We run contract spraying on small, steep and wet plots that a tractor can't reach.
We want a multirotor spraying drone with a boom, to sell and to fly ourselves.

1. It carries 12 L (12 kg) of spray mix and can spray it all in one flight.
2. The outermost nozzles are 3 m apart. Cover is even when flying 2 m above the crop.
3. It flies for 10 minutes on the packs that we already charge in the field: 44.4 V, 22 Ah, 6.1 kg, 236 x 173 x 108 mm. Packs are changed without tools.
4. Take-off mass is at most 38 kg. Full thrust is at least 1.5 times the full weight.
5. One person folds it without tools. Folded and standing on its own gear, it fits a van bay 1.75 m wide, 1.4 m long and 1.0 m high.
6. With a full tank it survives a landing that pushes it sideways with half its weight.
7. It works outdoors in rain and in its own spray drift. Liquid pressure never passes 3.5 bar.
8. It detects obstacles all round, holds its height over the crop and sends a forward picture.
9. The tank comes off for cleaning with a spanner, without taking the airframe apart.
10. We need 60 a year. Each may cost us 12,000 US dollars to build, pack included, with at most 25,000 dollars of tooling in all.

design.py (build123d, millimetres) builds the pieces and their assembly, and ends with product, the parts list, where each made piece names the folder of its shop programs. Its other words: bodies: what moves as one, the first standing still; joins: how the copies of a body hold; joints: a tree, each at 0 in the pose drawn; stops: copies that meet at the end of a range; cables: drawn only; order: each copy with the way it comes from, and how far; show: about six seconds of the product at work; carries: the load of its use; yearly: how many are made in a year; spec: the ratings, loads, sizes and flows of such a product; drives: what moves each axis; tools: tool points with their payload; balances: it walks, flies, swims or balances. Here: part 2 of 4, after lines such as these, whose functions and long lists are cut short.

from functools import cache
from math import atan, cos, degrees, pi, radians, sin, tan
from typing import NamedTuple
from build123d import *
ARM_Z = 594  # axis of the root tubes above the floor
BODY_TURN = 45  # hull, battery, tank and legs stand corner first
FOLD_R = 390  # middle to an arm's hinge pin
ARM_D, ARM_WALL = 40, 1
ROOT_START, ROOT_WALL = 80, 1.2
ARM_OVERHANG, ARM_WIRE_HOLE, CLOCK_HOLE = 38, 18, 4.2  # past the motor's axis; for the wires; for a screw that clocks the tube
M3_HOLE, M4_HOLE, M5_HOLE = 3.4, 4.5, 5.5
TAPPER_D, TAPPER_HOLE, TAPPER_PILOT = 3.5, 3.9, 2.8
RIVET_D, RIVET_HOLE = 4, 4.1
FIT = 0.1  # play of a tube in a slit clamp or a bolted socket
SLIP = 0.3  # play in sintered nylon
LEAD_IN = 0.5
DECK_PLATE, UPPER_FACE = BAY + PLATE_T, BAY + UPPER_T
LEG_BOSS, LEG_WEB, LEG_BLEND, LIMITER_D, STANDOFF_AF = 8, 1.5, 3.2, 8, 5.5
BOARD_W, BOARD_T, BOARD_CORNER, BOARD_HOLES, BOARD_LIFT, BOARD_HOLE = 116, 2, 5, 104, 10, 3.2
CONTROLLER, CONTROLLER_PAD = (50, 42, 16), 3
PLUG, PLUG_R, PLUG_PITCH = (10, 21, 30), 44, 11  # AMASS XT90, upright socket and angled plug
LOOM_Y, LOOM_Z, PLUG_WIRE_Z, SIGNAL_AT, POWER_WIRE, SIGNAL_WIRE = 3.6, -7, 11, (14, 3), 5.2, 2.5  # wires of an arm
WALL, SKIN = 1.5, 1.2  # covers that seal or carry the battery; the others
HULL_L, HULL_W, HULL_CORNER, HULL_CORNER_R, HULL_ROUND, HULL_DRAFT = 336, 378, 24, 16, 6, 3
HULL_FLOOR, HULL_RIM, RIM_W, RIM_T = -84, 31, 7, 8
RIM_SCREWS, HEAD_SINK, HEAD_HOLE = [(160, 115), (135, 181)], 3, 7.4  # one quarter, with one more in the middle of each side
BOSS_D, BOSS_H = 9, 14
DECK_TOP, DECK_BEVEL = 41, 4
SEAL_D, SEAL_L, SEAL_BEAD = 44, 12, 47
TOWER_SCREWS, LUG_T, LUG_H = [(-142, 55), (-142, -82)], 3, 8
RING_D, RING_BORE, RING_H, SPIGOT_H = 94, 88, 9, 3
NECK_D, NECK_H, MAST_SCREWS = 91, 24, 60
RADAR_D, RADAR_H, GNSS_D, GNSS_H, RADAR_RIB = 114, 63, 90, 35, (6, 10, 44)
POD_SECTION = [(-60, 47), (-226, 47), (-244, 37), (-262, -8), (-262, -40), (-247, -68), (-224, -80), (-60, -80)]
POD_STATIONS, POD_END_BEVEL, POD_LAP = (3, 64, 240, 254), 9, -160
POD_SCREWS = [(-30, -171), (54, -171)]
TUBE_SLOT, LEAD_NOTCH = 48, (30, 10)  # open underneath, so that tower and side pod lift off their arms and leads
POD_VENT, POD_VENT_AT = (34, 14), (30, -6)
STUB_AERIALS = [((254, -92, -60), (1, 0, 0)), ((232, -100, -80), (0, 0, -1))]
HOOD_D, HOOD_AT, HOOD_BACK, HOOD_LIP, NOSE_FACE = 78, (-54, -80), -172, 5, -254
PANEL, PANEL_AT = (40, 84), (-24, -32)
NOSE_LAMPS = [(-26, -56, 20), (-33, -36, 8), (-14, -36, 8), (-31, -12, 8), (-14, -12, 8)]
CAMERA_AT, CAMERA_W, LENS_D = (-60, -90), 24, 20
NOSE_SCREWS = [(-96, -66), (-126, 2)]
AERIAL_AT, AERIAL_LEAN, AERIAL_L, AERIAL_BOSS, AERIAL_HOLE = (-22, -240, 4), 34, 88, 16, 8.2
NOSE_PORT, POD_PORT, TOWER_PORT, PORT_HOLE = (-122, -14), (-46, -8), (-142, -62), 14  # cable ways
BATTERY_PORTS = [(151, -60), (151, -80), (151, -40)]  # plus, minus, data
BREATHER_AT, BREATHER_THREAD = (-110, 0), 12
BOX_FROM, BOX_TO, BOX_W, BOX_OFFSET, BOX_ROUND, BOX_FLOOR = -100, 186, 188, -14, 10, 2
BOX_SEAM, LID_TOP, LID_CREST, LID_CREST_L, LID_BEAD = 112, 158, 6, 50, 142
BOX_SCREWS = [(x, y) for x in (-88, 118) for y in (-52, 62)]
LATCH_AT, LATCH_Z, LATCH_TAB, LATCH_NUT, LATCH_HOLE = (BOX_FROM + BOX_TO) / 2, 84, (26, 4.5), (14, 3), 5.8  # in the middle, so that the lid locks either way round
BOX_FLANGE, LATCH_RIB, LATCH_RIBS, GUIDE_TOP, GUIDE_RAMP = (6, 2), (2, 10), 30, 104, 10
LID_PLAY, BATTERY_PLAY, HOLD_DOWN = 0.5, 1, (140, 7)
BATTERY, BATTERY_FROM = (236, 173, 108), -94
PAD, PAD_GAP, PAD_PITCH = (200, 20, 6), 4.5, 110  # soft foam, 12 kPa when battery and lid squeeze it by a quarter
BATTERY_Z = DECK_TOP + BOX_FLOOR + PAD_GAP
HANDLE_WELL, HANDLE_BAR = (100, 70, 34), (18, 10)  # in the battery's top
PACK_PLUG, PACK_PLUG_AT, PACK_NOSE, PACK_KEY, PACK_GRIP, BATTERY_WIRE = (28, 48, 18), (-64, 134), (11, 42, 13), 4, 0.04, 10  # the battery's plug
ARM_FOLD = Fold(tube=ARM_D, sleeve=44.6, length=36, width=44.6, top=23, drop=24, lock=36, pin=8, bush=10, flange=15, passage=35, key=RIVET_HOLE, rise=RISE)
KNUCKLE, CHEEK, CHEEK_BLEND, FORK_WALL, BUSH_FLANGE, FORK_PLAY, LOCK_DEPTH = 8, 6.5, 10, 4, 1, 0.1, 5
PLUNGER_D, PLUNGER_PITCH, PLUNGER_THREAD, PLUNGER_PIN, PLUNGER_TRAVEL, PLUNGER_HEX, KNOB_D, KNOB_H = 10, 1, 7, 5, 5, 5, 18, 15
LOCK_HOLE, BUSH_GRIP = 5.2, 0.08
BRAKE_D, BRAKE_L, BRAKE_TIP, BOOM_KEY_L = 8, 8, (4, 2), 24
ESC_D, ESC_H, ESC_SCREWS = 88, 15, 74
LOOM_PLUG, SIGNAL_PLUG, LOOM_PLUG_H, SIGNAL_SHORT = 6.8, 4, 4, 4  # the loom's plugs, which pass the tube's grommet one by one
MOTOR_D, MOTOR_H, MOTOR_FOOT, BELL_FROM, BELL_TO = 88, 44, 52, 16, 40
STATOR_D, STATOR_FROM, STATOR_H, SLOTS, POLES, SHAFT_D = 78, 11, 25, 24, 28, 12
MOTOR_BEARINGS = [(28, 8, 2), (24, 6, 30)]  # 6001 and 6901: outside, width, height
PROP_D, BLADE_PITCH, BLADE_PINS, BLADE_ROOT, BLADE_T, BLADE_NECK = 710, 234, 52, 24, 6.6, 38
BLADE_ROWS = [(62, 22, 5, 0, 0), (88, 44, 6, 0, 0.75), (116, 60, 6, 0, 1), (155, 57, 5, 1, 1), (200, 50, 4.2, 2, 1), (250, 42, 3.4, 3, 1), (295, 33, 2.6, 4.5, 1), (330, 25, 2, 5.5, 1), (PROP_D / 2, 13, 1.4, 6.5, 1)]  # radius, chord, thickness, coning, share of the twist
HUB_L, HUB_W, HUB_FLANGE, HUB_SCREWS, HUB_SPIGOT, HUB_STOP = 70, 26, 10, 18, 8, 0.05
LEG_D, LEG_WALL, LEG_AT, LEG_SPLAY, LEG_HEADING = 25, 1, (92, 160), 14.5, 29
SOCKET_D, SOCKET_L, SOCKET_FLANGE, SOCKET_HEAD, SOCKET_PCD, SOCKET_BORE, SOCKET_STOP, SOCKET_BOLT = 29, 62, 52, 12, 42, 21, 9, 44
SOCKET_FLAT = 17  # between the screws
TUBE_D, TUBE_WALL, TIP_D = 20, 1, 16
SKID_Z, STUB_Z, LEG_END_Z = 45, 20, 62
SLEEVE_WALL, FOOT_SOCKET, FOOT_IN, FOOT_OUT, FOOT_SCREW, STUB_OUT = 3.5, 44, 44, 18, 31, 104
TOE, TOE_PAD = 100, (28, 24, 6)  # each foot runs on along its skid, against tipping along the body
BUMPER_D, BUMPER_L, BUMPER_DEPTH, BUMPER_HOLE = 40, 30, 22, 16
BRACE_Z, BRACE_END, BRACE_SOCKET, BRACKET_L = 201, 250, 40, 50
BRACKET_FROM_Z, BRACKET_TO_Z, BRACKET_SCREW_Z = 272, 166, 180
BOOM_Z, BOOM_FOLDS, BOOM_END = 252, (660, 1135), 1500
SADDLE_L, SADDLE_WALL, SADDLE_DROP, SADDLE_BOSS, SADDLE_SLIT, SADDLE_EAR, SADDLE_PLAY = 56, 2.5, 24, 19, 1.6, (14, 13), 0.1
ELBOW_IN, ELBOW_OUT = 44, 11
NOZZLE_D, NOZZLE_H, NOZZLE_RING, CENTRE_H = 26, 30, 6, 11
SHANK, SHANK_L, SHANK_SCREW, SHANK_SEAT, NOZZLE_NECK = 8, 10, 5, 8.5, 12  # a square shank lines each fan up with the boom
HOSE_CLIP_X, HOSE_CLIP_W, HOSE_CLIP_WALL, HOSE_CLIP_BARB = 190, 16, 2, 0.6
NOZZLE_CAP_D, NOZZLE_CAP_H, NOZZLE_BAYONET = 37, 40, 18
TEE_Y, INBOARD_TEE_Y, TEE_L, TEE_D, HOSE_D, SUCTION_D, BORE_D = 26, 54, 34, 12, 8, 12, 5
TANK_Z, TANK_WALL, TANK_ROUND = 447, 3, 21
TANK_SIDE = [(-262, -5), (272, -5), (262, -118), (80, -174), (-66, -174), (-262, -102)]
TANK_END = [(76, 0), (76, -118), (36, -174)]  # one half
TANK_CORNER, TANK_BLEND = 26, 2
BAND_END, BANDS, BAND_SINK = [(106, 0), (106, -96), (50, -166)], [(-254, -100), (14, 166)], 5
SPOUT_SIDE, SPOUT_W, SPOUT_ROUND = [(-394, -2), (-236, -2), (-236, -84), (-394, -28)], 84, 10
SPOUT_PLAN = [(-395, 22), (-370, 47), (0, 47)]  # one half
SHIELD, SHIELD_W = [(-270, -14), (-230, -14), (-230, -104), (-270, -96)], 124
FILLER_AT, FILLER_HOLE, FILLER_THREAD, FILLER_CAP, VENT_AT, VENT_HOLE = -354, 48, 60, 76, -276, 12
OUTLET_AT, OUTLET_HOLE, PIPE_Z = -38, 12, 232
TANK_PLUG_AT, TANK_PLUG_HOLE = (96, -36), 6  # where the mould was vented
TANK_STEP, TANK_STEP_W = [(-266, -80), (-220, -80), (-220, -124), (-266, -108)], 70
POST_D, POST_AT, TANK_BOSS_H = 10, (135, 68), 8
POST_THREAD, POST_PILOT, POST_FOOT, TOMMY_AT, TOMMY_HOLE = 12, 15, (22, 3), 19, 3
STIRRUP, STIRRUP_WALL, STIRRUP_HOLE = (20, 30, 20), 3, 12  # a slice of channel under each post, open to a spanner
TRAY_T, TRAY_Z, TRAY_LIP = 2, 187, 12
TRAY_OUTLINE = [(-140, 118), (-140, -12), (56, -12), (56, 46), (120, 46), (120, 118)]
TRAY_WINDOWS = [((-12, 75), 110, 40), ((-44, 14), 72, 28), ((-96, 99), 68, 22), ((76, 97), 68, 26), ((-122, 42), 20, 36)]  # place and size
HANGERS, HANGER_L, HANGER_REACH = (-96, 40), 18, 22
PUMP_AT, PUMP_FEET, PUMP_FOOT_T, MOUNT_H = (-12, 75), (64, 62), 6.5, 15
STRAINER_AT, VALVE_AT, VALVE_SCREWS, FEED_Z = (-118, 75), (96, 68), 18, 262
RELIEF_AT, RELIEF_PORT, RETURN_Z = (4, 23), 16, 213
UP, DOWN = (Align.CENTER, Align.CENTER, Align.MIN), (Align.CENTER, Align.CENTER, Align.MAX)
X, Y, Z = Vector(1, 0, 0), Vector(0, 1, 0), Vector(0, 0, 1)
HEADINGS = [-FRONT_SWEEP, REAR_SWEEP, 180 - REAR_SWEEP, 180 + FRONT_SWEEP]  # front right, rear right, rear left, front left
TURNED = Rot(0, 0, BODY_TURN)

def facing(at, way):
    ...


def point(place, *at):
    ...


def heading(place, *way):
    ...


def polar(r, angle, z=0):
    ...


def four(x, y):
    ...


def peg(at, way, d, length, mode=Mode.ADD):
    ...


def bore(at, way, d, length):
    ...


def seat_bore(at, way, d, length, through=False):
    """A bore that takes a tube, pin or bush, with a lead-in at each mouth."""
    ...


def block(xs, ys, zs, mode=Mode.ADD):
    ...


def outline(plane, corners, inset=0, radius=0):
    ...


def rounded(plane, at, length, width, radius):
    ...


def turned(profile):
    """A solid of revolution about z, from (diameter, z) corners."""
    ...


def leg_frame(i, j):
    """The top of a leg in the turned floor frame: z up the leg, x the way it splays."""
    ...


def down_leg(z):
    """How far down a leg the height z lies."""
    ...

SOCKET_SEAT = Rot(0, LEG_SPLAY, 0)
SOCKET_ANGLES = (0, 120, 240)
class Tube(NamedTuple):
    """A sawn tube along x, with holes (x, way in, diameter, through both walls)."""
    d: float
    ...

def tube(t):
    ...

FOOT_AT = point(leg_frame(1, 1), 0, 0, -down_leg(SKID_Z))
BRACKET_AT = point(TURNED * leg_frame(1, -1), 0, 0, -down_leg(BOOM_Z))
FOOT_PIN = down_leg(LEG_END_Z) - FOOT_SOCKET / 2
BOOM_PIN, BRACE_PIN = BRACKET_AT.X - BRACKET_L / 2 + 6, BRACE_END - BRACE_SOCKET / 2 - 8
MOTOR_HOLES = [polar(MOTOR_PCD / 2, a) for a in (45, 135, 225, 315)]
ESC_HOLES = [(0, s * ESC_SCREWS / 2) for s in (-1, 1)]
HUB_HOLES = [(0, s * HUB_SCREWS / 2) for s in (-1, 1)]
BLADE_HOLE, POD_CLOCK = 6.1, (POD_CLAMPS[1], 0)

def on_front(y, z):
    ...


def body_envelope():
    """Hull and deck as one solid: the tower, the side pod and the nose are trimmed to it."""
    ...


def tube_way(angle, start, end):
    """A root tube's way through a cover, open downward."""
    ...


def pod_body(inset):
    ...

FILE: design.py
def make_side_pod():
    roof = POD_SECTION[0][1]
    with BuildPart() as pod:
        add(pod_body(0))
        add(pod_body(SKIN), mode=Mode.SUBTRACT)
        for at in POD_SCREWS:
            peg(point(TURNED, *at, DECK_TOP), Z, BOSS_D + 2, roof - DECK_TOP - 0.5)
            bore(point(TURNED, *at, DECK_TOP), Z, TAPPER_HOLE, roof)
            bore(point(TURNED, *at, DECK_TOP + LUG_T), Z, BOSS_D - 1, roof)
        bore(point(TURNED, 0, -RIM_SCREWS[1][1], DECK_TOP), Z, BOSS_D - 1, roof)  # for the driver of a deck screw
        for at, out in STUB_AERIALS:
            peg(at, -Vector(out), AERIAL_BOSS, 8)
            bore(at, -Vector(out), AERIAL_HOLE, 8)
        add(TURNED * body_envelope(), mode=Mode.SUBTRACT)
        tube_way(HEADINGS[0], -POD_LAP, FOLD_R)
        with Locations(TURNED * Pos(POD_PORT[0], -HULL_W / 2, POD_PORT[1])):
            Box(LEAD_NOTCH[0], 2 * LEAD_NOTCH[1], -HULL_FLOOR, align=DOWN, mode=Mode.SUBTRACT)
        with BuildSketch(Plane.XZ.offset(HULL_W / 2)), Locations(POD_VENT_AT):  # air intake
            SlotOverall(*POD_VENT)
        extrude(amount=HULL_W / 2, mode=Mode.SUBTRACT)
    return pod.part


AERIAL_WAY = Vector(-sin(radians(AERIAL_LEAN)), 0, cos(radians(AERIAL_LEAN)))


def nose_body(inset):
    with BuildPart() as body:
        peg((HOOD_AT[0], NOSE_FACE + inset, HOOD_AT[1]), Y, HOOD_D - 2 * inset, HOOD_BACK - NOSE_FACE - 2 * inset)
        extrude(rounded(Plane.XZ.offset(-NOSE_FACE - inset), PANEL_AT, PANEL[0] - 2 * inset, PANEL[1] - 2 * inset, 8 - inset), HOOD_BACK - NOSE_FACE - 2 * inset - 4, dir=Y)
    return body.part


def make_nose():
    face, seats = Vector(HOOD_AT[0], NOSE_FACE, HOOD_AT[1]), [TURNED * on_front(*at) for at in NOSE_SCREWS]
    with BuildPart() as room:
        add(nose_body(SKIN))
        for seat in seats:
            bore(point(seat, 0, 0, -1), heading(seat, 0, 0, 1), BOSS_D, HOOD_D)
    with BuildPart() as lip:
        peg(face, -Y, HOOD_D - 1, HOOD_LIP)
        bore(face, -Y, HOOD_D - 7, HOOD_LIP)
        extrude(rounded(Plane.XZ.offset(-NOSE_FACE), PANEL_AT, PANEL[0] + 1, PANEL[1] + 1, 8), HOOD_LIP, dir=-Y, mode=Mode.SUBTRACT)
    with BuildPart() as nose:
        add(nose_body(0))
        add(room.part, mode=Mode.SUBTRACT)
        add(lip.part)
        peg(AERIAL_AT, AERIAL_WAY, AERIAL_BOSS + 2, AERIAL_BOSS)
        bore(Vector(AERIAL_AT) - AERIAL_WAY, AERIAL_WAY, AERIAL_HOLE, AERIAL_BOSS + 2)
        for x, z, d in NOSE_LAMPS + [(*CAMERA_AT, LENS_D)]:
            bore((x, NOSE_FACE, z), Y, d + 2 * SLIP, SKIN)
        for seat in seats:
            bore(point(seat, 0, 0, -1), heading(seat, 0, 0, 1), TAPPER_PILOT, BOSS_H)
        add(TURNED * body_envelope(), mode=Mode.SUBTRACT)
    return nose.part


BOX_AT = ((BOX_FROM + BOX_TO) / 2, BOX_OFFSET)
BATTERY_AT = (BATTERY_FROM + BATTERY[0] / 2, BOX_OFFSET)
LATCH_FACE = BOX_W / 2 - WALL + PLUNGER_THREAD
PAD_ROWS = [BOX_OFFSET + s * PAD_PITCH / 2 for s in (-1, 1)]


def box_plan(z, inset=0):
    return rounded(Plane.XY.offset(z), BOX_AT, BOX_TO - BOX_FROM - 2 * inset, BOX_W - 2 * inset, BOX_ROUND - inset)


def latch_nut_seat(side):
    return facing((LATCH_AT, BOX_OFFSET + side * (BOX_W / 2 - WALL + LATCH_NUT[1]), LATCH_Z), Y * -side)


def latch_rib(x, side, corners):
    """An upright rib on the outside of box or lid, from (height out of the wall, z) corners."""
    extrude(outline(Plane.YZ.offset(x), [(BOX_OFFSET + side * (BOX_W / 2 + out), z) for out, z in corners]), LATCH_RIB[0] / 2, both=True)


def make_battery_box():
    floor, back, ramp = DECK_TOP + BOX_FLOOR, BATTERY_FROM + BATTERY[0] + BATTERY_PLAY, GUIDE_TOP - GUIDE_RAMP
    with BuildPart() as box:
        extrude(box_plan(DECK_TOP), BOX_SEAM - DECK_TOP)
        extrude(box_plan(BOX_SEAM - BOX_FLANGE[1], -BOX_FLANGE[0]), BOX_FLANGE[1])  # stiffens the rim
        block((BOX_FROM - BOX_FLANGE[0], BOX_FROM), (-HULL_W, HULL_W), (DECK_TOP, BOX_SEAM), Mode.SUBTRACT)  # the tower passes here
        for s in (-1, 1):
            for x in (LATCH_AT - LATCH_RIBS / 2, LATCH_AT + LATCH_RIBS / 2):
                latch_rib(x, s, [(-1, DECK_TOP), (LATCH_RIB[1], DECK_TOP), (LATCH_RIB[1], LATCH_Z), (BOX_FLANGE[0] - 1, BOX_SEAM - 1), (-1, BOX_SEAM - 1)])
        extrude(box_plan(floor, WALL), BOX_SEAM, mode=Mode.SUBTRACT)
        extrude(rounded(Plane.XY.offset(DECK_TOP), (16, BOX_OFFSET), 180, PAD_PITCH - PAD[1] - 6, 12), BOX_FLOOR, mode=Mode.SUBTRACT)
        for s in (-1, 1):
            side, wall = BOX_OFFSET + s * (BATTERY[1] / 2 + BATTERY_PLAY), BOX_OFFSET + s * (BOX_W / 2 - WALL)
            for x in (BATTERY_FROM + 24, back - 24):  # guides for the battery, with ramps that centre it
                extrude(outline(Plane.YZ.offset(x), [(side, floor), (side, ramp), (wall, GUIDE_TOP), (wall, floor)]), 1, both=True)
            extrude(outline(Plane.XZ.offset(-wall), [(back, floor), (back, ramp), (back + 6, GUIDE_TOP), (back + 8, GUIDE_TOP), (back + 2, ramp), (back + 2, floor)]), 13, dir=Y * -s)
            extrude(outline(Plane.XZ.offset(-PAD_ROWS[s > 0]), [(BOX_FROM + WALL, floor), (BOX_FROM + WALL, GUIDE_TOP), (BATTERY_FROM - BATTERY_PLAY, ramp), (BATTERY_FROM - BATTERY_PLAY, floor)]), 1, both=True)
            peg((LATCH_AT, wall, LATCH_Z), Y * s, LATCH_RIBS, PLUNGER_THREAD)
            bore((LATCH_AT, wall, LATCH_Z), Y * s, PLUNGER_D + SLIP, PLUNGER_THREAD)
            with BuildSketch(Plane(latch_nut_seat(s))):
                RegularPolygon((LATCH_NUT[0] + SLIP) / 2, 6, major_radius=False)
            extrude(amount=LATCH_NUT[1], mode=Mode.SUBTRACT)
        for x, y in BOX_SCREWS:
            bore((x, y, DECK_TOP), Z, M4_HOLE, BOX_FLOOR)
        extrude(rounded(Plane.XY.offset(DECK_TOP), (BOX_TO - 25, BATTERY_PORTS[0][1]), 42, 62, 6), BOX_FLOOR, mode=Mode.SUBTRACT)  # passes the battery's plug, and drains
    return box.part


def lid_body(inset):
    crest = BOX_FROM + LID_CREST_L
    with BuildPart() as body:
        extrude(box_plan(BOX_SEAM, inset), LID_TOP + LID_CREST - BOX_SEAM)
        extrude(outline(Plane.XZ, [(BOX_FROM - 1, LID_TOP + LID_CREST - inset), (crest, LID_TOP + LID_CREST - inset), (crest + 24, LID_TOP - inset), (BOX_TO + 1, LID_TOP - inset), (BOX_TO + 1, LID_TOP + 20), (BOX_FROM - 1, LID_TOP + 20)]), BOX_W, both=True, mode=Mode.SUBTRACT)
    return body.part


def make_battery_lid():
    inner = WALL + LID_PLAY
    with BuildPart() as lid:
        add(lid_body(0))
        fillet([e for e in lid.edges() if e.bounding_box().min.Z > LID_TOP - 1 and abs(e.center().Y - BOX_OFFSET) > BOX_W / 2 - BOX_ROUND or e.bounding_box().min.Z > LID_TOP - 1 and abs(e.center().X - BOX_AT[0]) > (BOX_TO - BOX_FROM) / 2 - 1], 2)
        extrude(box_plan(LID_BEAD, -1.5), 4)
        extrude(box_plan(BOX_SEAM, inner), 5, dir=-Z, taper=15)  # the lip leads itself into the box
        for s in (-1, 1):
            latch_rib(LATCH_AT, s, [(-1, BOX_SEAM), (2 * BOX_FLANGE[0], BOX_SEAM), (1, LID_BEAD), (-1, LID_BEAD)])
        add(lid_body(SKIN) & extrude(box_plan(BOX_SEAM + 3, SKIN), LID_TOP, mode=Mode.PRIVATE), mode=Mode.SUBTRACT)
        extrude(box_plan(BOX_SEAM, inner + WALL), 4, mode=Mode.SUBTRACT)
        extrude(box_plan(BOX_SEAM, inner + WALL), 5, dir=-Z, taper=15, mode=Mode.SUBTRACT)
        for s in (-1, 1):
            wall = BOX_OFFSET + s * (BOX_W / 2 - inner)
            tab = [(0, BOX_SEAM + 3), (0, LATCH_Z - 7), (2, LATCH_Z - 13), (LATCH_TAB[1] - 1, LATCH_Z - 13), (LATCH_TAB[1], LATCH_Z - 7), (LATCH_TAB[1], BOX_SEAM + 3)]
            extrude(outline(Plane.YZ.offset(LATCH_AT), [(wall - s * y, z) for y, z in tab]), LATCH_TAB[0] / 2, both=True)
            bore((LATCH_AT, wall, LATCH_Z), Y * -s, LATCH_HOLE, LATCH_TAB[1])
            edge = BOX_OFFSET + s * (BATTERY[1] / 2 - HOLD_DOWN[1])  # a ledge along each wall holds the battery down on its pads
            block((LATCH_AT - HOLD_DOWN[0] / 2, LATCH_AT + HOLD_DOWN[0] / 2), (edge, BOX_OFFSET + s * (BOX_W / 2 - SKIN)), (BATTERY_Z + BATTERY[2], LID_TOP - SKIN))
    return lid.part


def make_battery_pad():
    with BuildPart() as pad:
        extrude(rounded(Plane.XY, (0, 0), *PAD[:2], 3), PAD[2])
    return pad.part


def make_controller_pad():
    with BuildPart() as pad:
        extrude(rounded(Plane.XY, (0, 0), CONTROLLER[0] - 4, CONTROLLER[1] - 4, 3), CONTROLLER_PAD)
    return pad.part


# ---------------------------------------------------------------- landing gear

SLEEVE_D, LEG_SLEEVE = TUBE_D + 2 * SLEEVE_WALL, LEG_D + 2 * SLEEVE_WALL
SEAT_R, LEG_SEAT_R = SLEEVE_D / 2 + 0.5, LEG_SLEEVE / 2 + 0.5  # seats for the bolts on the sleeves


def flange_depth(angle):
    return (SOCKET_HEAD + point(SOCKET_SEAT, polar(SOCKET_PCD / 2, angle)).Z) / cos(radians(LEG_SPLAY))


def flat_depth(angle):
    """How far down the flat opposite a screw goes."""
    return flange_depth(180) + 2 if angle == 0 else flange_depth(120) + 1


def make_leg_socket():
    with BuildPart() as socket:
        add(turned([(SOCKET_BORE, SOCKET_HEAD), (SOCKET_FLANGE, SOCKET_HEAD), (SOCKET_FLANGE, -SOCKET_HEAD), (SOCKET_D, -SOCKET_HEAD), (SOCKET_D, -SOCKET_L), (LEG_D + FIT + 1, -SOCKET_L),
                    (LEG_D + FIT, -SOCKET_L + 0.5), (LEG_D + FIT, -SOCKET_STOP), (SOCKET_BORE, -SOCKET_STOP)]))
        split(bisect_by=Plane(SOCKET_SEAT), keep=Keep.BOTTOM)
        for a in SOCKET_ANGLES:
            with Locations(SOCKET_SEAT * Rot(0, 0, a) * Pos(-SOCKET_FLAT, 0)):
                Box(SOCKET_FLAT, SOCKET_FLANGE, flat_depth(a), align=(Align.MAX, Align.CENTER, Align.MAX), mode=Mode.SUBTRACT)
            bore(point(SOCKET_SEAT, polar(SOCKET_PCD / 2, a)), heading(SOCKET_SEAT, 0, 0, -1), 4, flange_depth(a) + 1)  # M4
        bore((0, -SOCKET_D, -SOCKET_BOLT), Y, M4_HOLE, 2 * SOCKET_D)
    return socket.part


def bolt_seat(at, way, r):
    peg(at - way * r, way, BOSS_D, 2 * r)
    bore(at - way * r, way, M3_HOLE, 2 * r)


def foot(j):
    """The foot under the leg of quarter (1, j), about the point where the leg's axis meets the skid."""
    leg = Pos(-FOOT_AT.X, -j * FOOT_AT.Y, -SKID_Z) * leg_frame(1, j)
    up, stub, end = heading(leg, 0, 0, 1), Z * (STUB_Z - SKID_Z), point(leg, 0, 0, -down_leg(LEG_END_Z))
    with BuildPart() as part:
        peg((0, 0, 0), up, LEG_SLEEVE, end.length + FOOT_SOCKET)
        peg(X * TOE, -X, SLEEVE_D, TOE + FOOT_IN)
        peg(stub - Y * j * FOOT_OUT, Y * j, SLEEVE_D, FOOT_OUT + FOOT_IN)
        extrude(rounded(Plane.XY.offset(2 - SKID_Z), (0, 0), LEG_SLEEVE + 1, LEG_SLEEVE + 1, 12), SKID_Z + 3)
        extrude(rounded(Plane.XY.offset(2 - SKID_Z), (TOE - TOE_PAD[0] / 2, 0), *TOE_PAD), SKID_Z)
        bolt_seat(point(leg, 0, 0, -FOOT_PIN), heading(leg, 1, 0, 0), LEG_SEAT_R)
        bolt_seat(X * -FOOT_SCREW, Y, SEAT_R)
        bolt_seat(stub + Y * j * FOOT_SCREW, X, SEAT_R)
        seat_bore(end + up * FOOT_SOCKET, -up, LEG_D + SLIP, FOOT_SOCKET)
        seat_bore(X * TOE, -X, TUBE_D + SLIP, TOE + FOOT_IN, through=True)
        seat_bore(stub - Y * j * FOOT_OUT, Y * j, TUBE_D + SLIP, FOOT_OUT + FOOT_IN, through=True)
    return part.part


def make_end_foot():
    return foot(1)


def make_side_foot():
    return foot(-1)


def make_boom_bracket():
    leg = Pos(-BRACKET_AT.X, 0, -BOOM_Z) * TURNED * leg_frame(1, -1)
    top, down, length = point(leg, 0, 0, -down_leg(BRACKET_FROM_Z)), heading(leg, 0, 0, -1), down_leg(BRACKET_TO_Z) - down_leg(BRACKET_FROM_Z)
    brace = Vector(BRACE_END - BRACKET_AT.X, 0, BRACE_Z - BOOM_Z)
    with BuildPart() as bracket:
        peg(top, down, LEG_SLEEVE, length)
        peg(X * -BRACKET_L / 2, X, SLEEVE_D, BRACKET_L)
        peg(brace - X * BRACE_SOCKET, X, SLEEVE_D, BRACE_SOCKET + 28)
        extrude(outline(Plane.XZ.offset(2), [(-12, 0), (12, 0), (20, brace.Z), (-4, brace.Z)]), 18, dir=-Y)  # web
        bolt_seat(point(leg, 0, 0, -down_leg(BRACKET_SCREW_Z)), heading(leg, 1, 0, 0), LEG_SEAT_R)
        bolt_seat(X * (BOOM_PIN - BRACKET_AT.X), Z, SEAT_R)
        bolt_seat(brace + X * (BRACE_PIN - BRACE_END), Y, SEAT_R)
        seat_bore(top, down, LEG_D + SLIP, length, through=True)
        seat_bore(X * -BRACKET_L / 2, X, TUBE_D + SLIP, BRACKET_L, through=True)
        seat_bore(brace - X * BRACE_SOCKET, X, TUBE_D + SLIP, BRACE_SOCKET)
    return bracket.part


# ---------------------------------------------------------------- boom fittings

SHANK_Z = SHANK_SCREW - SADDLE_DROP


def ear_height(d):
    return d / 2 + SADDLE_WALL + 2.5


def saddle(d, start, end, closed=0):
    """A slit clamp on a boom tube along x, with a square socket for the nozzle underneath."""
    ear = (start + end) / 2
    with BuildPart() as part:
        peg(X * start, X, d + 2 * SADDLE_WALL, end - start)
        for x in (start + 2, end - 8)[:2 - bool(closed)]:
            peg(X * x, X, d + 2 * SADDLE_WALL + 4, 6)  # collars
        peg((0, 0, 0), -Z, SADDLE_BOSS, SADDLE_DROP)
        extrude(rounded(Plane.XZ, (ear, ear_height(d) - 2), SADDLE_EAR[0], 13, 4), SADDLE_EAR[1] / 2 + 1, dir=Y)
        extrude(rounded(Plane.XZ, (ear, ear_height(d) - 2), SADDLE_EAR[0], 13, 4), SADDLE_EAR[1] / 2 - 1, dir=-Y)
        seat_bore(X * start, X, d + SADDLE_PLAY, end - start - closed, through=not closed)
        block((start, end), (-SADDLE_SLIT / 2 - 1, SADDLE_SLIT / 2 - 1), (0, d + SADDLE_WALL), Mode.SUBTRACT)
        bore((ear, -1, ear_height(d)), -Y, TAPPER_HOLE, SADDLE_EAR[1] / 2 - 2)
        bore((ear, -SADDLE_EAR[1] / 2 + 1, ear_height(d)), -Y, 7.2, SADDLE_EAR[1])
        bore((ear, -1, ear_height(d)), Y, TAPPER_PILOT, SADDLE_EAR[1])
        with Locations(Z * -SADDLE_DROP):
            Box(SHANK + SLIP, SHANK + SLIP, SHANK_L + 1, align=UP, mode=Mode.SUBTRACT)
        for s in (-1, 1):  # the screw goes in from ahead, whichever way round the saddle is
            bore(Z * SHANK_Z, Y * s, M4_HOLE, SHANK_SEAT)
            bore((0, s * SHANK_SEAT, SHANK_Z), Y * s, 8, SADDLE_BOSS)
    return part.part


def make_nozzle_saddle():
    return saddle(TUBE_D, -SADDLE_L / 2, SADDLE_L / 2)


def make_tip_saddle():
    return saddle(TIP_D, -SADDLE_L / 2, SADDLE_L / 2)


def make_end_elbow():
    return saddle(TIP_D, -ELBOW_IN, ELBOW_OUT, SADDLE_WALL)


def make_hose_clip():
    """Snaps onto the boom from above; its stalk holds the feed hose clear of the leg."""
    hose = Vector(INBOARD_TEE_Y, FEED_Z - BOOM_Z)
    jaws = [(Vector(), TUBE_D - 0.08, -1), (hose, HOSE_D + 0.2, 1)]
    with BuildPart() as clip:
        with BuildSketch(Plane.YZ):
            add(outline(Plane.XY, [(0, 0), (0, 3 * HOSE_CLIP_WALL), hose - Y * HOSE_CLIP_WALL, hose - Y * 2.5 * HOSE_CLIP_WALL]))
            for at, d, way in jaws:
                with Locations(at):
                    Circle(d / 2 + HOSE_CLIP_WALL)
                    Circle(d / 2, mode=Mode.SUBTRACT)
                gap = d / 2 - HOSE_CLIP_BARB
                mouth = [(gap, 0), (gap, way * d / 5), (gap + d / 2, way * 1.2 * d)]  # flares, to lead the tube in
                add(outline(Plane.XY, [at + Vector(s * y, z) for s in (1, -1) for y, z in mouth[::s]]), mode=Mode.SUBTRACT)
        extrude(amount=HOSE_CLIP_W / 2, both=True)
    return clip.part


# ---------------------------------------------------------------- tank and pump tray

def cushion(side, end, radius, inset, plan=None):
    """The body that a side, an end and a plan outline have in common, with all edges rounded."""
    with BuildPart() as body:
        extrude(outline(Plane.XZ, side, radius), HULL_W, both=True)
        extrude(outline(Plane.YZ, end + [(-y, z) for y, z in reversed(end)], radius), 2 * HULL_W, both=True, mode=Mode.INTERSECT)
        if plan:
            extrude(outline(Plane.XY, plan, radius), HULL_W, both=True, mode=Mode.INTERSECT)
        offset(amount=radius - inset, kind=Kind.ARC)
    return body.part


def tank_floor(x):
    (xa, za), (xb, zb) = (TANK_SIDE[2], TANK_SIDE[3]) if x > 0 else (TANK_SIDE[5], TANK_SIDE[4])
    return max(zb, zb + (za - zb) * (x - xb) / (xa - xb))


@cache
def tank_body(inset):
    (front, _), (back, _), half = TANK_SIDE[0], TANK_SIDE[1], TANK_END[0][0]
    side = [(front - 1, half - TANK_CORNER), (front + TANK_CORNER, half + 1), (back - TANK_CORNER, half + 1), (back + 1, half - TANK_CORNER)]
    bands = [cushion([(a, 0), (b, 0), (b, tank_floor(b) + BAND_SINK), (a, tank_floor(a) + BAND_SINK)], [(y, z + (z == 0)) for y, z in BAND_END], TANK_ROUND, inset) for a, b in BANDS]
    shield = cushion(SHIELD, [(SHIELD_W / 2, 0), (SHIELD_W / 2, TANK_END[1][1])], SPOUT_ROUND, inset)
    step = cushion(TANK_STEP, [(TANK_STEP_W / 2, 0), (TANK_STEP_W / 2, TANK_END[2][1])], SPOUT_ROUND, inset)
    spout = cushion(SPOUT_SIDE, [(SPOUT_W / 2, 0), (SPOUT_W / 2, TANK_END[1][1])], SPOUT_ROUND, inset, SPOUT_PLAN + [(x, -y) for x, y in reversed(SPOUT_PLAN)])
    with BuildPart() as body:
        add(cushion(TANK_SIDE, [(y, z + 1 if z == 0 else z - (y < half)) for y, z in TANK_END], TANK_ROUND, inset, side + [(x, -y) for x, y in reversed(side)]))
        for swelling in (*bands, shield, step):
            add(swelling)
            fillet(body.edges(Select.NEW), TANK_BLEND + inset)
        add(spout)
        if inset:  # the wall stays even round the spout's root
            fillet(body.edges(Select.NEW), inset)
    return body.part


SPOUT_Z, SUMP_Z = SPOUT_SIDE[0][1], TANK_SIDE[3][1]
TANK_HOLES = [((FILLER_AT, 0, SPOUT_Z), -Z, FILLER_HOLE), ((VENT_AT, 0, SPOUT_Z), -Z, VENT_HOLE), ((OUTLET_AT, 0, SUMP_Z), Z, OUTLET_HOLE), ((TANK_PLUG_AT[0], -BAND_END[0][0], TANK_PLUG_AT[1]), Y, TANK_PLUG_HOLE)]
POST_L = ARM_Z - DECK_PLATE - TANK_Z - TANK_BOSS_H - STIRRUP[1]


def make_tank():
    with BuildPart() as tank:
        add(tank_body(0))
        add(tank_body(TANK_WALL), mode=Mode.SUBTRACT)
        for at, way, d in TANK_HOLES:
            bore(at, way, d, TANK_WALL + 1)
    return tank.part


def make_tank_post():
    foot, thick = POST_FOOT
    with BuildPart() as post:
        add(turned([(0, 0), (POST_D - 2 * LEAD_IN, 0), (POST_D, LEAD_IN), (POST_D, POST_L - thick - 3), (POST_D + 6, POST_L - thick), (foot, POST_L - thick), (foot, POST_L), (0, POST_L)]))
        for z, way in ((0, Z), (POST_L, -Z)):
            bore(Z * z, way, 4.2, POST_PILOT)
            bore(Z * z, way, 5, POST_THREAD)  # M5
        bore((-POST_D, 0, TOMMY_AT), X, TOMMY_HOLE, 2 * POST_D)  # for a tommy bar
    return post.part


def make_tank_stirrup():
    """The tank is unbolted here, from outside, and slides out under the nose."""
    length, back, legs = STIRRUP
    with BuildPart() as stirrup:
        Box(*STIRRUP, align=UP)
        with Locations(Z * STIRRUP_WALL):
            Box(length, back - 2 * STIRRUP_WALL, legs, align=UP, mode=Mode.SUBTRACT)
        bore((0, -back / 2, STIRRUP_HOLE), Y, M5_HOLE, back)
    return stirrup.part


PUMP_HOLES = [(PUMP_AT[0] + x, PUMP_AT[1] + y) for x, y in four(PUMP_FEET[0] / 2, PUMP_FEET[1] / 2)]
VALVE_HOLES = [(VALVE_AT[0] + s * VALVE_SCREWS / 2, VALVE_AT[1]) for s in (-1, 1)]
HANGER_BOLTS, HANGER_HOLES = ([(x, y) for x in HANGERS] for y in (0, HANGER_REACH))
HANGER_DROP = BRACE_Z - TRAY_Z


def tray_blank(extra=0):
    with BuildSketch() as blank:
        add(outline(Plane.XY, [(x, y + extra * (y == TRAY_OUTLINE[0][1])) for x, y in TRAY_OUTLINE]))
        fillet(blank.vertices().filter_by_position(Axis.Y, -100, 100), 5)
        with Locations(*PUMP_HOLES, *VALVE_HOLES, STRAINER_AT, RELIEF_AT):
            Circle(M4_HOLE / 2, mode=Mode.SUBTRACT)
        with Locations(*HANGER_HOLES):
            Circle(TAPPER_HOLE / 2, mode=Mode.SUBTRACT)
        with Locations(*HANGER_BOLTS):
            Circle(M3_HOLE / 2, mode=Mode.SUBTRACT)
        for at, length, width in TRAY_WINDOWS:
            with Locations(at):
                RectangleRounded(length, width, 8, mode=Mode.SUBTRACT)
    return blank.sketch


def make_pump_tray():
    (left, edge), right = TRAY_OUTLINE[0], TRAY_OUTLINE[-1][0]
    with BuildPart() as tray:
        extrude(tray_blank(), TRAY_T, dir=Z)
        with BuildSketch(Plane.YZ.offset(left)):
            with Locations((edge, 2 * TRAY_T)):
                Circle(2 * TRAY_T)
                Circle(TRAY_T, mode=Mode.SUBTRACT)
                Rectangle(2 * TRAY_T, 2 * TRAY_T, align=(Align.MIN, Align.MAX), mode=Mode.INTERSECT)
            with Locations((edge + TRAY_T, 2 * TRAY_T)):
                Rectangle(TRAY_T, TRAY_LIP - 2 * TRAY_T, align=Align.MIN)
        extrude(amount=right - left, dir=X)
    return tray.part


def make_tray_hanger():
    with BuildPart() as hanger:
        peg(X * -HANGER_L / 2, X, SLEEVE_D, HANGER_L)
        block((-HANGER_L / 2, HANGER_L / 2), (-10, HANGER_REACH + 6), (-HANGER_DROP, -2))
        bolt_seat(Vector(), Z, SEAT_R)
        seat_bore(X * -HANGER_L / 2, X, TUBE_D + SLIP, HANGER_L, through=True)
        bore((0, HANGER_REACH, -HANGER_DROP), Z, TAPPER_PILOT, HANGER_DROP)
    return hanger.part

# ---------------------------------------------------------------- bought parts

def key_socket(z, across, depth):
    with BuildSketch(Plane.XY.offset(z)) as key:
        RegularPolygon(across / 2, 6, major_radius=False)
    extrude(key.sketch, depth, dir=-Z, mode=Mode.SUBTRACT)


def hexagon(z, across, height):
    with BuildSketch(Plane.XY.offset(z)) as section:
        RegularPolygon(across / 2, 6, major_radius=False)
    extrude(section.sketch, height, dir=Z)


def cap_screw(d, length):  # ISO 4762
    head, key = {3: (5.5, 2.5), 4: (7, 3), 5: (8.5, 4)}[d]
    with BuildPart() as screw:
        add(turned([(0, -length), (d, -length), (d, 0), (head, 0), (head, 0.9 * d), (0.9 * head, d), (0, d)]))
        key_socket(d, key, 0.55 * d)
    return screw.part


def button_screw(d, length):  # ISO 7380
    head, high, key = 1.9 * d, 0.55 * d, {3: 2, 4: 2.5}[d]
    with BuildPart() as screw:
        add(turned([(0, -length), (d, -length), (d, 0), (head, 0), (head, 0.15 * high), (0.85 * head, 0.55 * high), (0.45 * head, high), (0, high)]))
        key_socket(high, key, 0.6 * high)
    return screw.part


def hexagon_bolt(length):  # ISO 4017, M5
    with BuildPart() as bolt:
        Cylinder(2.5, length, align=DOWN)
        hexagon(0, 8, 3.5)
    return bolt.part


def spring_pin(d, length):  # ISO 8752, with its slot in the line of the load
    wall = 0.2 * d
    with BuildPart() as pin:
        add(turned([(d - 2 * wall, 0), (d - wall, 0), (d, -wall), (d, wall - length), (d - wall, -length), (d - 2 * wall, -length)]))
        block((0, d), (-0.06 * d, 0.06 * d), (-length, 0), Mode.SUBTRACT)
    return pin.part


def make_blind_rivet():  # ISO 15977, as set
    grip = (ARM_FOLD.sleeve - ARM_D) / 2 + ROOT_WALL
    return turned([(0, 1.7), (4, 1.6), (8.4, 0.6), (8.4, 0), (RIVET_D, 0), (RIVET_D, -grip), (5.8, -grip - 0.6), (5.8, -grip - 2), (4.2, -grip - RIVET_D), (0, -grip - RIVET_D)])


def make_friction_screw():
    tip, out = BRAKE_TIP
    with BuildPart() as screw:
        add(turned([(0, 0), (tip, 0), (tip, out), (BRAKE_D - 1.5, out), (BRAKE_D, out + 0.75), (BRAKE_D, BRAKE_L - 0.75), (BRAKE_D - 1.5, BRAKE_L), (0, BRAKE_L)]))
        key_socket(BRAKE_L, 4, 3)
    return screw.part


def tapping_screw(length):  # pan head, 3.5
    with BuildPart() as screw:
        add(turned([(0, -length), (0.7, -length), (TAPPER_D, 2.8 - length), (TAPPER_D, 0), (6.6, 0), (6.6, 1.7), (4.5, 2.9), (0, 2.9)]))
        key_socket(2.9, 2.5, 1.4)
    return screw.part


def lock_nut(d):  # ISO 10511
    across, metal, high = {3: (5.5, 2.4, 4), 4: (7, 3.2, 5), 5: (8, 4.7, 6.2), 6: (10, 5.2, 7)}[d]
    with BuildPart() as nut:
        hexagon(0, across, metal)
        Cylinder(0.45 * across, high, align=UP)
        Hole(d / 2)
    return nut.part


def ring(inside, outside, high):
    return turned([(inside, 0), (outside, 0), (outside, high), (inside, high)])


def shoulder_screw(d, length):  # ISO 7379
    thread, tail, neck, head, high = {6: (5, 9.5, 3.86, 10, 4.5), 8: (6, 11, 4.58, 13, 5.5)}[d]
    with BuildPart() as screw:
        add(turned([(0, -tail), (thread, -tail), (thread, -2.4), (neck, -2.4), (neck, 0), (d - 0.03, 0), (d - 0.03, length), (head, length), (head, length + high - 0.4), (head - 0.8, length + high), (0, length + high)]))
        key_socket(length + high, d / 2, 2.4)
    return screw.part


def flanged_bush(f):
    return turned([(f.pin + 0.03, BUSH_FLANGE), (f.flange, BUSH_FLANGE), (f.flange, 0), (f.bush + BUSH_GRIP, 0), (f.bush + BUSH_GRIP, BUSH_FLANGE - f.bush), (f.pin + 0.03, BUSH_FLANGE - f.bush)])


def grommet(hole, inside):
    return turned([(inside, WALL), (hole + 4, WALL), (hole + 4, 0), (hole, 0), (hole, -WALL), (hole + 4, -WALL), (hole + 4, -2 * WALL), (inside, -2 * WALL)])


def make_wire_grommet():
    """A grommet as it sits in the underside of an arm tube that lies along x."""
    with BuildPart() as part:
        peg((0, 0, 0), -Z, ARM_WIRE_HOLE + 4, ARM_D)
        peg(X * -ARM_D / 2, X, ARM_D + 2 * WALL, ARM_D, Mode.INTERSECT)
        bore(X * -ARM_D / 2, X, ARM_D - 2 * (ARM_WALL + WALL), ARM_D)
        add(tube(Tube(ARM_D, ARM_WALL, -ARM_D / 2, ARM_D / 2, ((0, Z, ARM_WIRE_HOLE, False),))), mode=Mode.SUBTRACT)
        bore((0, 0, 0), -Z, ARM_WIRE_HOLE - 4, ARM_D)
    return part.part


def make_root_plug():
    """Shuts the inner end of a root tube, whose other end is open to the weather, and grips the wires."""
    skin, grip = 1.2, ARM_D - 2 * ROOT_WALL + 0.6
    with BuildPart() as plug:
        peg((0, 0, 0), -X, ARM_D - 0.4, skin)
        peg((0, 0, 0), X, grip, 5)
        bore((0, 0, 0), X, grip - 2 * skin, 5)
        for y, z, d in ((PLUG_PITCH / 2, PLUG_WIRE_Z, POWER_WIRE), (-PLUG_PITCH / 2, PLUG_WIRE_Z, POWER_WIRE), (*SIGNAL_AT, SIGNAL_WIRE)):
            bore((0, y, z), -X, d, skin)
    return plug.part


def make_arm_seal():
    half, grip = SEAL_L / 2, 0.97 * ARM_D
    return turned([(grip, -half), (SEAL_D, -half), (SEAL_D, half - 2), (SEAL_BEAD, half - 2), (SEAL_BEAD, half), (grip, half)])


def make_lock_nut():  # thin panel nut M10 x 1
    r, across, lead = PLUNGER_D / 2, LATCH_NUT[0], 0.2 * PLUNGER_PITCH
    with BuildPart() as nut:
        add(turned([(2 * x, z) for x, z in ((r + lead, 0), (0.58 * across, 0), (0.58 * across, LATCH_NUT[1] - 0.052 * across), (0.49 * across, LATCH_NUT[1]), (r + lead, LATCH_NUT[1]), (r, LATCH_NUT[1] - lead), (r, lead))]))
        with BuildSketch():
            RegularPolygon(across / 2, 6, major_radius=False)
        extrude(amount=LATCH_NUT[1], mode=Mode.INTERSECT)
    return nut.part


def make_plunger_body():
    with BuildPart() as body:
        Cylinder(PLUNGER_D / 2, PLUNGER_THREAD, align=DOWN)
        hexagon(0, 13, PLUNGER_HEX)
        Hole(PLUNGER_PIN / 2 + 0.03)
    return body.part


def make_plunger_pin():
    tip, low = -PLUNGER_THREAD - PLUNGER_TRAVEL, PLUNGER_HEX + 0.05
    return turned([(0, tip), (PLUNGER_PIN - 0.8, tip), (PLUNGER_PIN, tip + 0.4), (PLUNGER_PIN, low), (0.62 * KNOB_D, low), (0.62 * KNOB_D, low + 0.3 * KNOB_H), (KNOB_D, low + 0.6 * KNOB_H), (KNOB_D, low + 0.8 * KNOB_H), (0.6 * KNOB_D, low + KNOB_H), (0, low + KNOB_H)])


def make_standoff():
    with BuildPart() as standoff:
        Cylinder(0.59 * STANDOFF_AF, BOARD_LIFT, align=UP)
        chamfer(standoff.edges().filter_by(GeomType.CIRCLE), 0.08 * STANDOFF_AF)
        with BuildSketch():
            RegularPolygon(STANDOFF_AF / 2, 6, major_radius=False, rotation=30)
        extrude(amount=BOARD_LIFT, mode=Mode.INTERSECT)
        Hole(1.5)  # M3
    return standoff.part


def make_motor_base():
    (low_d, low_w, low_z), (top_d, top_w, top_z) = MOTOR_BEARINGS
    with BuildPart() as base:
        add(turned([(low_d, 0), (MOTOR_FOOT, 0), (MOTOR_FOOT, 4), (MOTOR_D - 6, 6), (MOTOR_D, 9), (MOTOR_D, BELL_FROM - 1), (MOTOR_D - 4, BELL_FROM - 1), (MOTOR_D - 4, 9), (34, 9), (34, top_z + top_w),
                    (top_d, top_z + top_w), (top_d, top_z), (top_d - 4, top_z), (top_d - 4, low_z + low_w), (low_d, low_z + low_w)]))
        for at in MOTOR_HOLES:
            bore(at, Z, 4, 8.5)
    return base.part


def make_motor_windings():
    with BuildPart() as stator:
        with BuildSketch(Plane.XY.offset(STATOR_FROM)):
            Circle(STATOR_D / 2)
            Circle(17, mode=Mode.SUBTRACT)
            with PolarLocations(STATOR_D / 2 - 5, SLOTS):
                Rectangle(14, 1.6, mode=Mode.SUBTRACT)
        extrude(amount=STATOR_H)
    return stator.part


def make_motor_bell():
    with BuildPart() as bell:
        add(turned([(0, 0.6), (SHAFT_D + 4, 0.6), (SHAFT_D + 4, 1.9), (SHAFT_D, 1.9), (SHAFT_D, STATOR_FROM + STATOR_H + 0.1), (SHAFT_D + 4, STATOR_FROM + STATOR_H + 0.1), (SHAFT_D + 4, STATOR_FROM + STATOR_H + 0.8), (32, STATOR_FROM + STATOR_H + 0.8), (34, BELL_TO - 2),
                    (MOTOR_D - 4, BELL_TO - 2), (MOTOR_D - 4, BELL_FROM), (MOTOR_D, BELL_FROM), (MOTOR_D, BELL_TO - 2), (MOTOR_D - 4, BELL_TO), (32, BELL_TO), (32, MOTOR_H), (HUB_SPIGOT - 0.05, MOTOR_H), (HUB_SPIGOT - 0.05, MOTOR_H + 4), (0, MOTOR_H + 4)]))
        with Locations(Z * BELL_FROM), PolarLocations(STATOR_D / 2 + 2, POLES):  # magnets
            Box(3, 7, STATOR_FROM + STATOR_H - BELL_FROM, align=UP)
        with Locations(Z * (BELL_TO - 2)), PolarLocations(29, 8):  # cooling holes
            Cylinder(7, 2, align=UP, mode=Mode.SUBTRACT)
        for x, y in HUB_HOLES:
            bore((x, y, MOTOR_H), -Z, 4, 7)
    return bell.part


def make_speed_controller():
    with BuildPart() as case:
        Cylinder(ESC_D / 2, ESC_H, align=UP)
        for x, y, d in ((0, LOOM_Y, LOOM_PLUG), (0, -LOOM_Y, LOOM_PLUG), (-SIGNAL_SHORT - 0.5, 0, SIGNAL_PLUG)):  # plus is a socket and minus a pin, so that they can't be swapped
            peg((x, y, ESC_H), Z, d, LOOM_PLUG_H)
        with Locations(*ESC_HOLES):
            Hole(M3_HOLE / 2)
    return case.part


@cache
def make_blade_ccw():
    """A folding blade about its pin, pointing along x, with its raised leading edge toward +y."""
    with BuildPart() as blade:
        for r, chord, thick, coning, twisted in BLADE_ROWS:
            twist = twisted * degrees(atan(BLADE_PITCH / (2 * pi * r)))
            with BuildSketch(Plane.YZ.offset(r - BLADE_PINS / 2) * Pos(-0.12 * max(chord - BLADE_ROOT, 0), BLADE_T / 2 + coning) * Rot(0, 0, twist)):
                with BuildLine():
                    for side in (0.6, -0.4):  # back and face
                        Spline((chord / 2, 0), (0.38 * chord, 0.7 * side * thick), (0.15 * chord, side * thick), (-0.2 * chord, 0.7 * side * thick), (-chord / 2, 0))
                make_face()
        loft()
        Cylinder(BLADE_ROOT / 2, BLADE_T, align=UP)
        extrude(outline(Plane.XZ, [(0, 0), (BLADE_NECK, 0), (BLADE_NECK + 6, 2.5), (BLADE_NECK + 6, BLADE_T - 2.5), (BLADE_NECK, BLADE_T), (0, BLADE_T)]), BLADE_ROOT / 2, both=True)
        Hole(BLADE_HOLE / 2)
    return blade.part


def make_blade_cw():
    return mirror(make_blade_ccw(), Plane.XZ)


def module(length, width, height):
    with BuildPart() as case:
        extrude(rounded(Plane.XY, (0, 0), length, width, min(4, width / 5)), height)
        chamfer(case.edges().group_by(Axis.Z)[-1], 1)
    return case.part


def make_obstacle_radar():
    spigot = RING_BORE - SLIP
    with BuildPart() as radar:
        add(turned([(16, -SPIGOT_H), (spigot, -SPIGOT_H), (spigot, 0), (RADAR_D, 0), (RADAR_D, 5), (RADAR_D - 3, 6), (RADAR_D - 3, RADAR_H - 4), (RADAR_D - 9, RADAR_H), (spigot, RADAR_H), (spigot, RADAR_H + SPIGOT_H), (16, RADAR_H + SPIGOT_H)]))
        with PolarLocations(RADAR_D / 2 - 2, 2, -BODY_TURN), Locations(Z * RADAR_H / 2):
            Box(*RADAR_RIB)
        for s in (-1, 1):
            bore((0, s * MAST_SCREWS / 2, -SPIGOT_H), Z, 4, 10)
            bore((0, s * MAST_SCREWS / 2, RADAR_H + SPIGOT_H), -Z, 4, 10)
    return radar.part


def make_gnss_receiver():
    with BuildPart() as dome:
        Cylinder(GNSS_D / 2, GNSS_H, align=UP)
        fillet(dome.edges().group_by(Axis.Z)[-1], 14)
        Cylinder((RING_BORE - SLIP) / 2, SPIGOT_H, align=DOWN)
        for s in (-1, 1):
            peg((0, s * MAST_SCREWS / 2, 0), -Z, BOSS_D, RING_H - SPIGOT_H)
            bore((0, s * MAST_SCREWS / 2, -RING_H), Z, M4_HOLE, GNSS_H)
            bore((0, s * MAST_SCREWS / 2, 21), Z, 8, GNSS_H)
    return dome.part


def panel_part(head, high, hole, depth):
    """A lamp, button or socket: a domed head on a barrel that goes through the cover."""
    with BuildPart() as part:
        Cylinder(head / 2, high, align=UP)
        fillet(part.edges().group_by(Axis.Z)[-1], 0.6 * high)
        Cylinder(hole / 2 - 0.1, depth, align=DOWN)
    return part.part


def belly_socket(c):
    return turned([(0, -c.tail), (c.barrel, -c.tail), (c.barrel, 0), (c.flange, 0), (c.flange, c.face), (c.thread, c.face), (c.thread, c.face - c.reach - 0.5), (0, c.face - c.reach - 0.5)])


def belly_plug(c):
    end = c.length - c.reach
    return turned([(0, -c.reach), (c.thread, -c.reach), (c.thread, 0), (c.plug, 0), (c.plug, end - 10), (c.plug - 2, end - 10), (c.plug - 3, end), (0, end)])


def make_breather():
    with BuildPart() as breather:
        Cylinder(BREATHER_THREAD / 2, 6, align=DOWN)
        hexagon(0, 16, 3)
        Cylinder(7.5, 9, align=UP)
        bore(Z * 7, -Z, 5, 13)  # the membrane is left out
        bore((-8, 0, 6), X, 2, 16)
    return breather.part


def make_nose_lamp():
    with BuildPart() as lamp:
        extrude(rounded(Plane.XZ, (PANEL_AT[0], PANEL_AT[1] - 6), PANEL[0] - 8, PANEL[1] - 20, 6), 2, dir=Y)
        for x, z, d in NOSE_LAMPS:
            peg((x, 0, z), -Y, d, SKIN + 2)
    return lamp.part


def make_camera():
    with BuildPart() as camera:
        Box(CAMERA_W, CAMERA_W, 18, align=DOWN)
        add(turned([(0, 0), (LENS_D, 0), (LENS_D, 5), (LENS_D - 4, 5), (LENS_D - 6, 3.5), (0, 4.5)]))
    return camera.part


def make_link_aerial():
    return turned([(0, -10), (AERIAL_HOLE - 0.2, -10), (AERIAL_HOLE - 0.2, 0), (18, 0), (18, 24), (16, 28), (15, AERIAL_L - 3), (11, AERIAL_L), (0, AERIAL_L)])


def make_stub_aerial():
    with BuildPart() as aerial:
        peg(Z * -8, Z, AERIAL_HOLE - 0.2, 8)
        peg((0, 0, 0), Z, 11, 14)
        with Locations(Z * 21):
            Sphere(11)
    return aerial.part


def plug_nose(grip=0):
    """Both poles and the data pins stand in one shroud, which a cut corner keys."""
    deep, y, z = PACK_NOSE[0], (PACK_NOSE[1] + grip) / 2, (PACK_NOSE[2] + grip) / 2
    with BuildPart() as nose:
        extrude(outline(Plane.YZ, [(-y, -z), (y, -z), (y, z - PACK_KEY), (y - PACK_KEY, z), (-y, z)]), deep, dir=-X)
    return nose.part


def make_battery():
    with BuildPart() as pack:
        extrude(rounded(Plane.XY, (0, 0), *BATTERY[:2], 5), BATTERY[2])
        extrude(rounded(Plane.XY.offset(BATTERY[2]), (0, 0), *HANDLE_WELL[:2], 12), HANDLE_WELL[2], dir=-Z, mode=Mode.SUBTRACT)
        extrude(rounded(Plane.YZ, (0, BATTERY[2] - HANDLE_BAR[1] / 2 - 0.5), *HANDLE_BAR, 4), HANDLE_WELL[0] / 2, both=True)
        with Locations((BATTERY[0] / 2, PACK_PLUG_AT[0] - BOX_OFFSET, PACK_PLUG_AT[1] - BATTERY_Z)):
            add(plug_nose(), mode=Mode.SUBTRACT)
    return pack.part


def make_battery_plug():
    with BuildPart() as plug:
        extrude(rounded(Plane.YZ, (0, 0), *PACK_PLUG[1:], 2), PACK_PLUG[0], dir=X)
        add(plug_nose(PACK_GRIP))
    return plug.part


def make_bumper():
    with BuildPart() as bumper:
        Cylinder(BUMPER_D / 2, BUMPER_L, align=UP)
        fillet(bumper.edges().filter_by(GeomType.CIRCLE), 9)
        bore((0, 0, 0), Z, TUBE_D - 0.4, BUMPER_DEPTH)
        Hole(BUMPER_HOLE / 2)
    return bumper.part


def pipework(runs):
    """Pipes (from, to, outside) that are joined to the open part, and then bored."""
    for a, b, d in runs:
        peg(a, Vector(b) - Vector(a), d, (Vector(b) - Vector(a)).length)
    for a, b, d in runs:
        bore(a, Vector(b) - Vector(a), max(BORE_D, d - 7), (Vector(b) - Vector(a)).length)


def riser(y, low, tee):
    """The swivel inlet of a nozzle: back from the body, and up to the hose behind the boom."""
    with Locations((0, y, low), (0, y, 0)):
        Sphere(TEE_D / 2 - 0.5)
    pipework([((0, 0, low), (0, y, low), TEE_D - 3), ((0, y, low), (0, y, 0), TEE_D - 2), ((-TEE_L / 2, y, 0), (TEE_L / 2, y, 0), TEE_D) if tee else ((0, y, 0), (0, y + 8, 0), TEE_D)])


def nozzle_shank():
    with Locations(Z * -SADDLE_DROP):
        Box(SHANK, SHANK, SHANK_L, align=UP)
    bore((0, -SHANK / 2, SHANK_Z), Y, 4, SHANK)  # M4


def nozzle_body(high, ring, tee):
    top = -SADDLE_DROP - ring
    with BuildPart() as body:
        add(turned([(0, top), (NOZZLE_D - 2, top), (NOZZLE_D, top - 1), (NOZZLE_D, top - high), (NOZZLE_BAYONET, top - high), (NOZZLE_BAYONET, top - high - 12), (0, top - high - 12)]))
        peg(Z * -SADDLE_DROP, -Z, NOZZLE_NECK, ring + 1)
        nozzle_shank()
        riser(TEE_Y, top - 5, tee)
        bore(Z * (top - 2.5), -Z, BORE_D + 1, high + 10)
    return body.part


def make_nozzle_cap():
    with BuildPart() as cap:
        add(turned([(NOZZLE_BAYONET, 0), (NOZZLE_D, 0), (NOZZLE_CAP_D - 4, -7), (NOZZLE_CAP_D - 4, -22), (24, -27), (22, -NOZZLE_CAP_H + 4), (15, -NOZZLE_CAP_H), (1.5, -NOZZLE_CAP_H), (1.5, -NOZZLE_CAP_H + 3), (BORE_D + 1, -NOZZLE_CAP_H + 6), (BORE_D + 1, -12), (NOZZLE_BAYONET, -12)]))
        with Locations(Z * -9), PolarLocations(NOZZLE_CAP_D / 2 - 2, 6):  # grips
            Box(4, 5, 12, align=DOWN)
    return cap.part


def make_inboard_nozzle_body():
    with BuildPart() as body:
        add(turned([(0, -SADDLE_DROP), (15, -SADDLE_DROP), (15, -46), (21, -52), (21, -72), (14, -80), (0, -80)]))
        nozzle_shank()
        riser(INBOARD_TEE_Y, -SADDLE_DROP - 6, True)
        bore(Z * (-SADDLE_DROP - 3), -Z, BORE_D + 1, 50)
        bore(Z * -80, Z, 1.5, 6)
    return body.part


def make_filler_neck():  # M60 x 4
    return turned([(FILLER_HOLE, 0), (FILLER_THREAD + 4, 0), (FILLER_THREAD + 4, 1.5), (FILLER_THREAD, 1.5), (FILLER_THREAD, 10), (FILLER_HOLE, 10)])


def make_filler_cap():
    with BuildPart() as cap:
        add(turned([(0, 10), (FILLER_THREAD, 10), (FILLER_THREAD, 2), (FILLER_CAP - 2, 2), (FILLER_CAP - 2, 11), (FILLER_CAP - 5, 12.5), (0, 12.5)]))
        with Locations(Z * 2), PolarLocations(FILLER_CAP / 2 - 1, 18):
            Box(2, 4, 8, align=UP)
    return cap.part


def make_tank_vent():
    return turned([(VENT_HOLE, 0), (40, 0), (40, 3), (36, 4), (36, 10), (42, 11), (42, 25), (34, 30), (3, 30), (3, 24), (VENT_HOLE, 24)])


def make_tank_boss():
    return turned([(5, 0), (28, 0), (28, 2), (16, TANK_BOSS_H), (5, TANK_BOSS_H)])


OUTLET_DROP, PORT_L = TANK_Z + SUMP_Z - PIPE_Z, 22


def make_tank_outlet():
    with BuildPart() as elbow:
        Cylinder(14, 4, align=DOWN)
        with Locations(Z * -OUTLET_DROP):
            Sphere(9)
        pipework([((0, 0, 0), (0, 0, -OUTLET_DROP), 17), ((0, 0, -OUTLET_DROP), (-PORT_L, 0, -OUTLET_DROP), 16)])
    return elbow.part


PIPE_H, FEED_H, RETURN_H, PUMP_AXIS, PUMP_OUTLET_Y = PIPE_Z - TRAY_Z, FEED_Z - TRAY_Z, RETURN_Z - TRAY_Z, 27, -52


def make_strainer():
    with BuildPart() as strainer:
        add(turned([(0, 0), (16, 0), (16, 36), (25, 36), (25, 82), (20, 86), (0, 86)]))
        pipework([((-PORT_L, 0, PIPE_H), (PORT_L, 0, PIPE_H), 16), ((0, 0, 18), (0, PORT_L, 18), TEE_D), ((0, 0, RETURN_H), (0, -PORT_L, RETURN_H), TEE_D)])
        bore(Z * 13, Z, 11, 40)
        bore((0, 0, 0), Z, 4, 10)
    return strainer.part


def make_relief_valve():
    """The flow runs straight through; above 2.5 bar a sprung poppet lets it back to the strainer. Drawn shut."""
    with BuildPart() as valve:
        add(turned([(0, 0), (12, 0), (12, 16), (18, 18), (18, PIPE_H + 8), (14, PIPE_H + 9), (14, PIPE_H + 16), (0, PIPE_H + 16)]))
        pipework([((-RELIEF_PORT, 0, PIPE_H), (RELIEF_PORT, 0, PIPE_H), TEE_D), ((0, 0, RETURN_H), (-RELIEF_PORT, 0, RETURN_H), TEE_D)])
        bore((0, 0, 0), Z, 4, 10)
    return valve.part


def make_spray_valve():
    with BuildPart() as valve:
        extrude(rounded(Plane.XY, (0, 0), 30, 28, 5), FEED_H + 8)
        peg((0, 0, PIPE_H), Y, 26, 40)  # coil
        pipework([((0, 0, PIPE_H), (0, -PORT_L, PIPE_H), TEE_D), ((-PORT_L, 0, FEED_H), (PORT_L, 0, FEED_H), TEE_D), ((0, 0, HANGER_DROP), (0, -PORT_L, HANGER_DROP), TEE_D)])
        bore(Z * (HANGER_DROP - 3), Z, BORE_D + 1, FEED_H - HANGER_DROP + 6)
        for s in (-1, 1):
            bore((s * VALVE_SCREWS / 2, 0, 0), Z, 4, 10)
    return valve.part


def make_pump_housing():
    port = PIPE_H - MOUNT_H
    with BuildPart() as pump:
        extrude(rounded(Plane.XY, (0, 0), PUMP_FEET[0] + 14, 76, 6), PUMP_FOOT_T)
        peg((-18, 0, PUMP_AXIS), X, 46, 79)
        extrude(rounded(Plane.YZ.offset(-54), (0, PUMP_AXIS), 48, 50, 10), 38, dir=X)
        with Locations((-44, PUMP_OUTLET_Y, port)):
            Sphere(TEE_D / 2 + 0.5)
        pipework([((-44, 0, port), (-62, 0, port), 16), ((-44, 0, port), (-44, PUMP_OUTLET_Y, port), TEE_D), ((-44, PUMP_OUTLET_Y, port), (-28, PUMP_OUTLET_Y, port), TEE_D - 1)])
        bore((-47, 0, port), X, 14, 6)  # valve chamber
        bore((-34, 0, PUMP_AXIS), X, 6.06, 95)
        bore((-30, 0, PUMP_AXIS), X, 22, 10)
        bore((0, 0, PUMP_AXIS), X, 31, 44)
        for x, y in four(PUMP_FEET[0] / 2, PUMP_FEET[1] / 2):
            bore((x, y, 0), Z, M4_HOLE, PUMP_FOOT_T)
    return pump.part
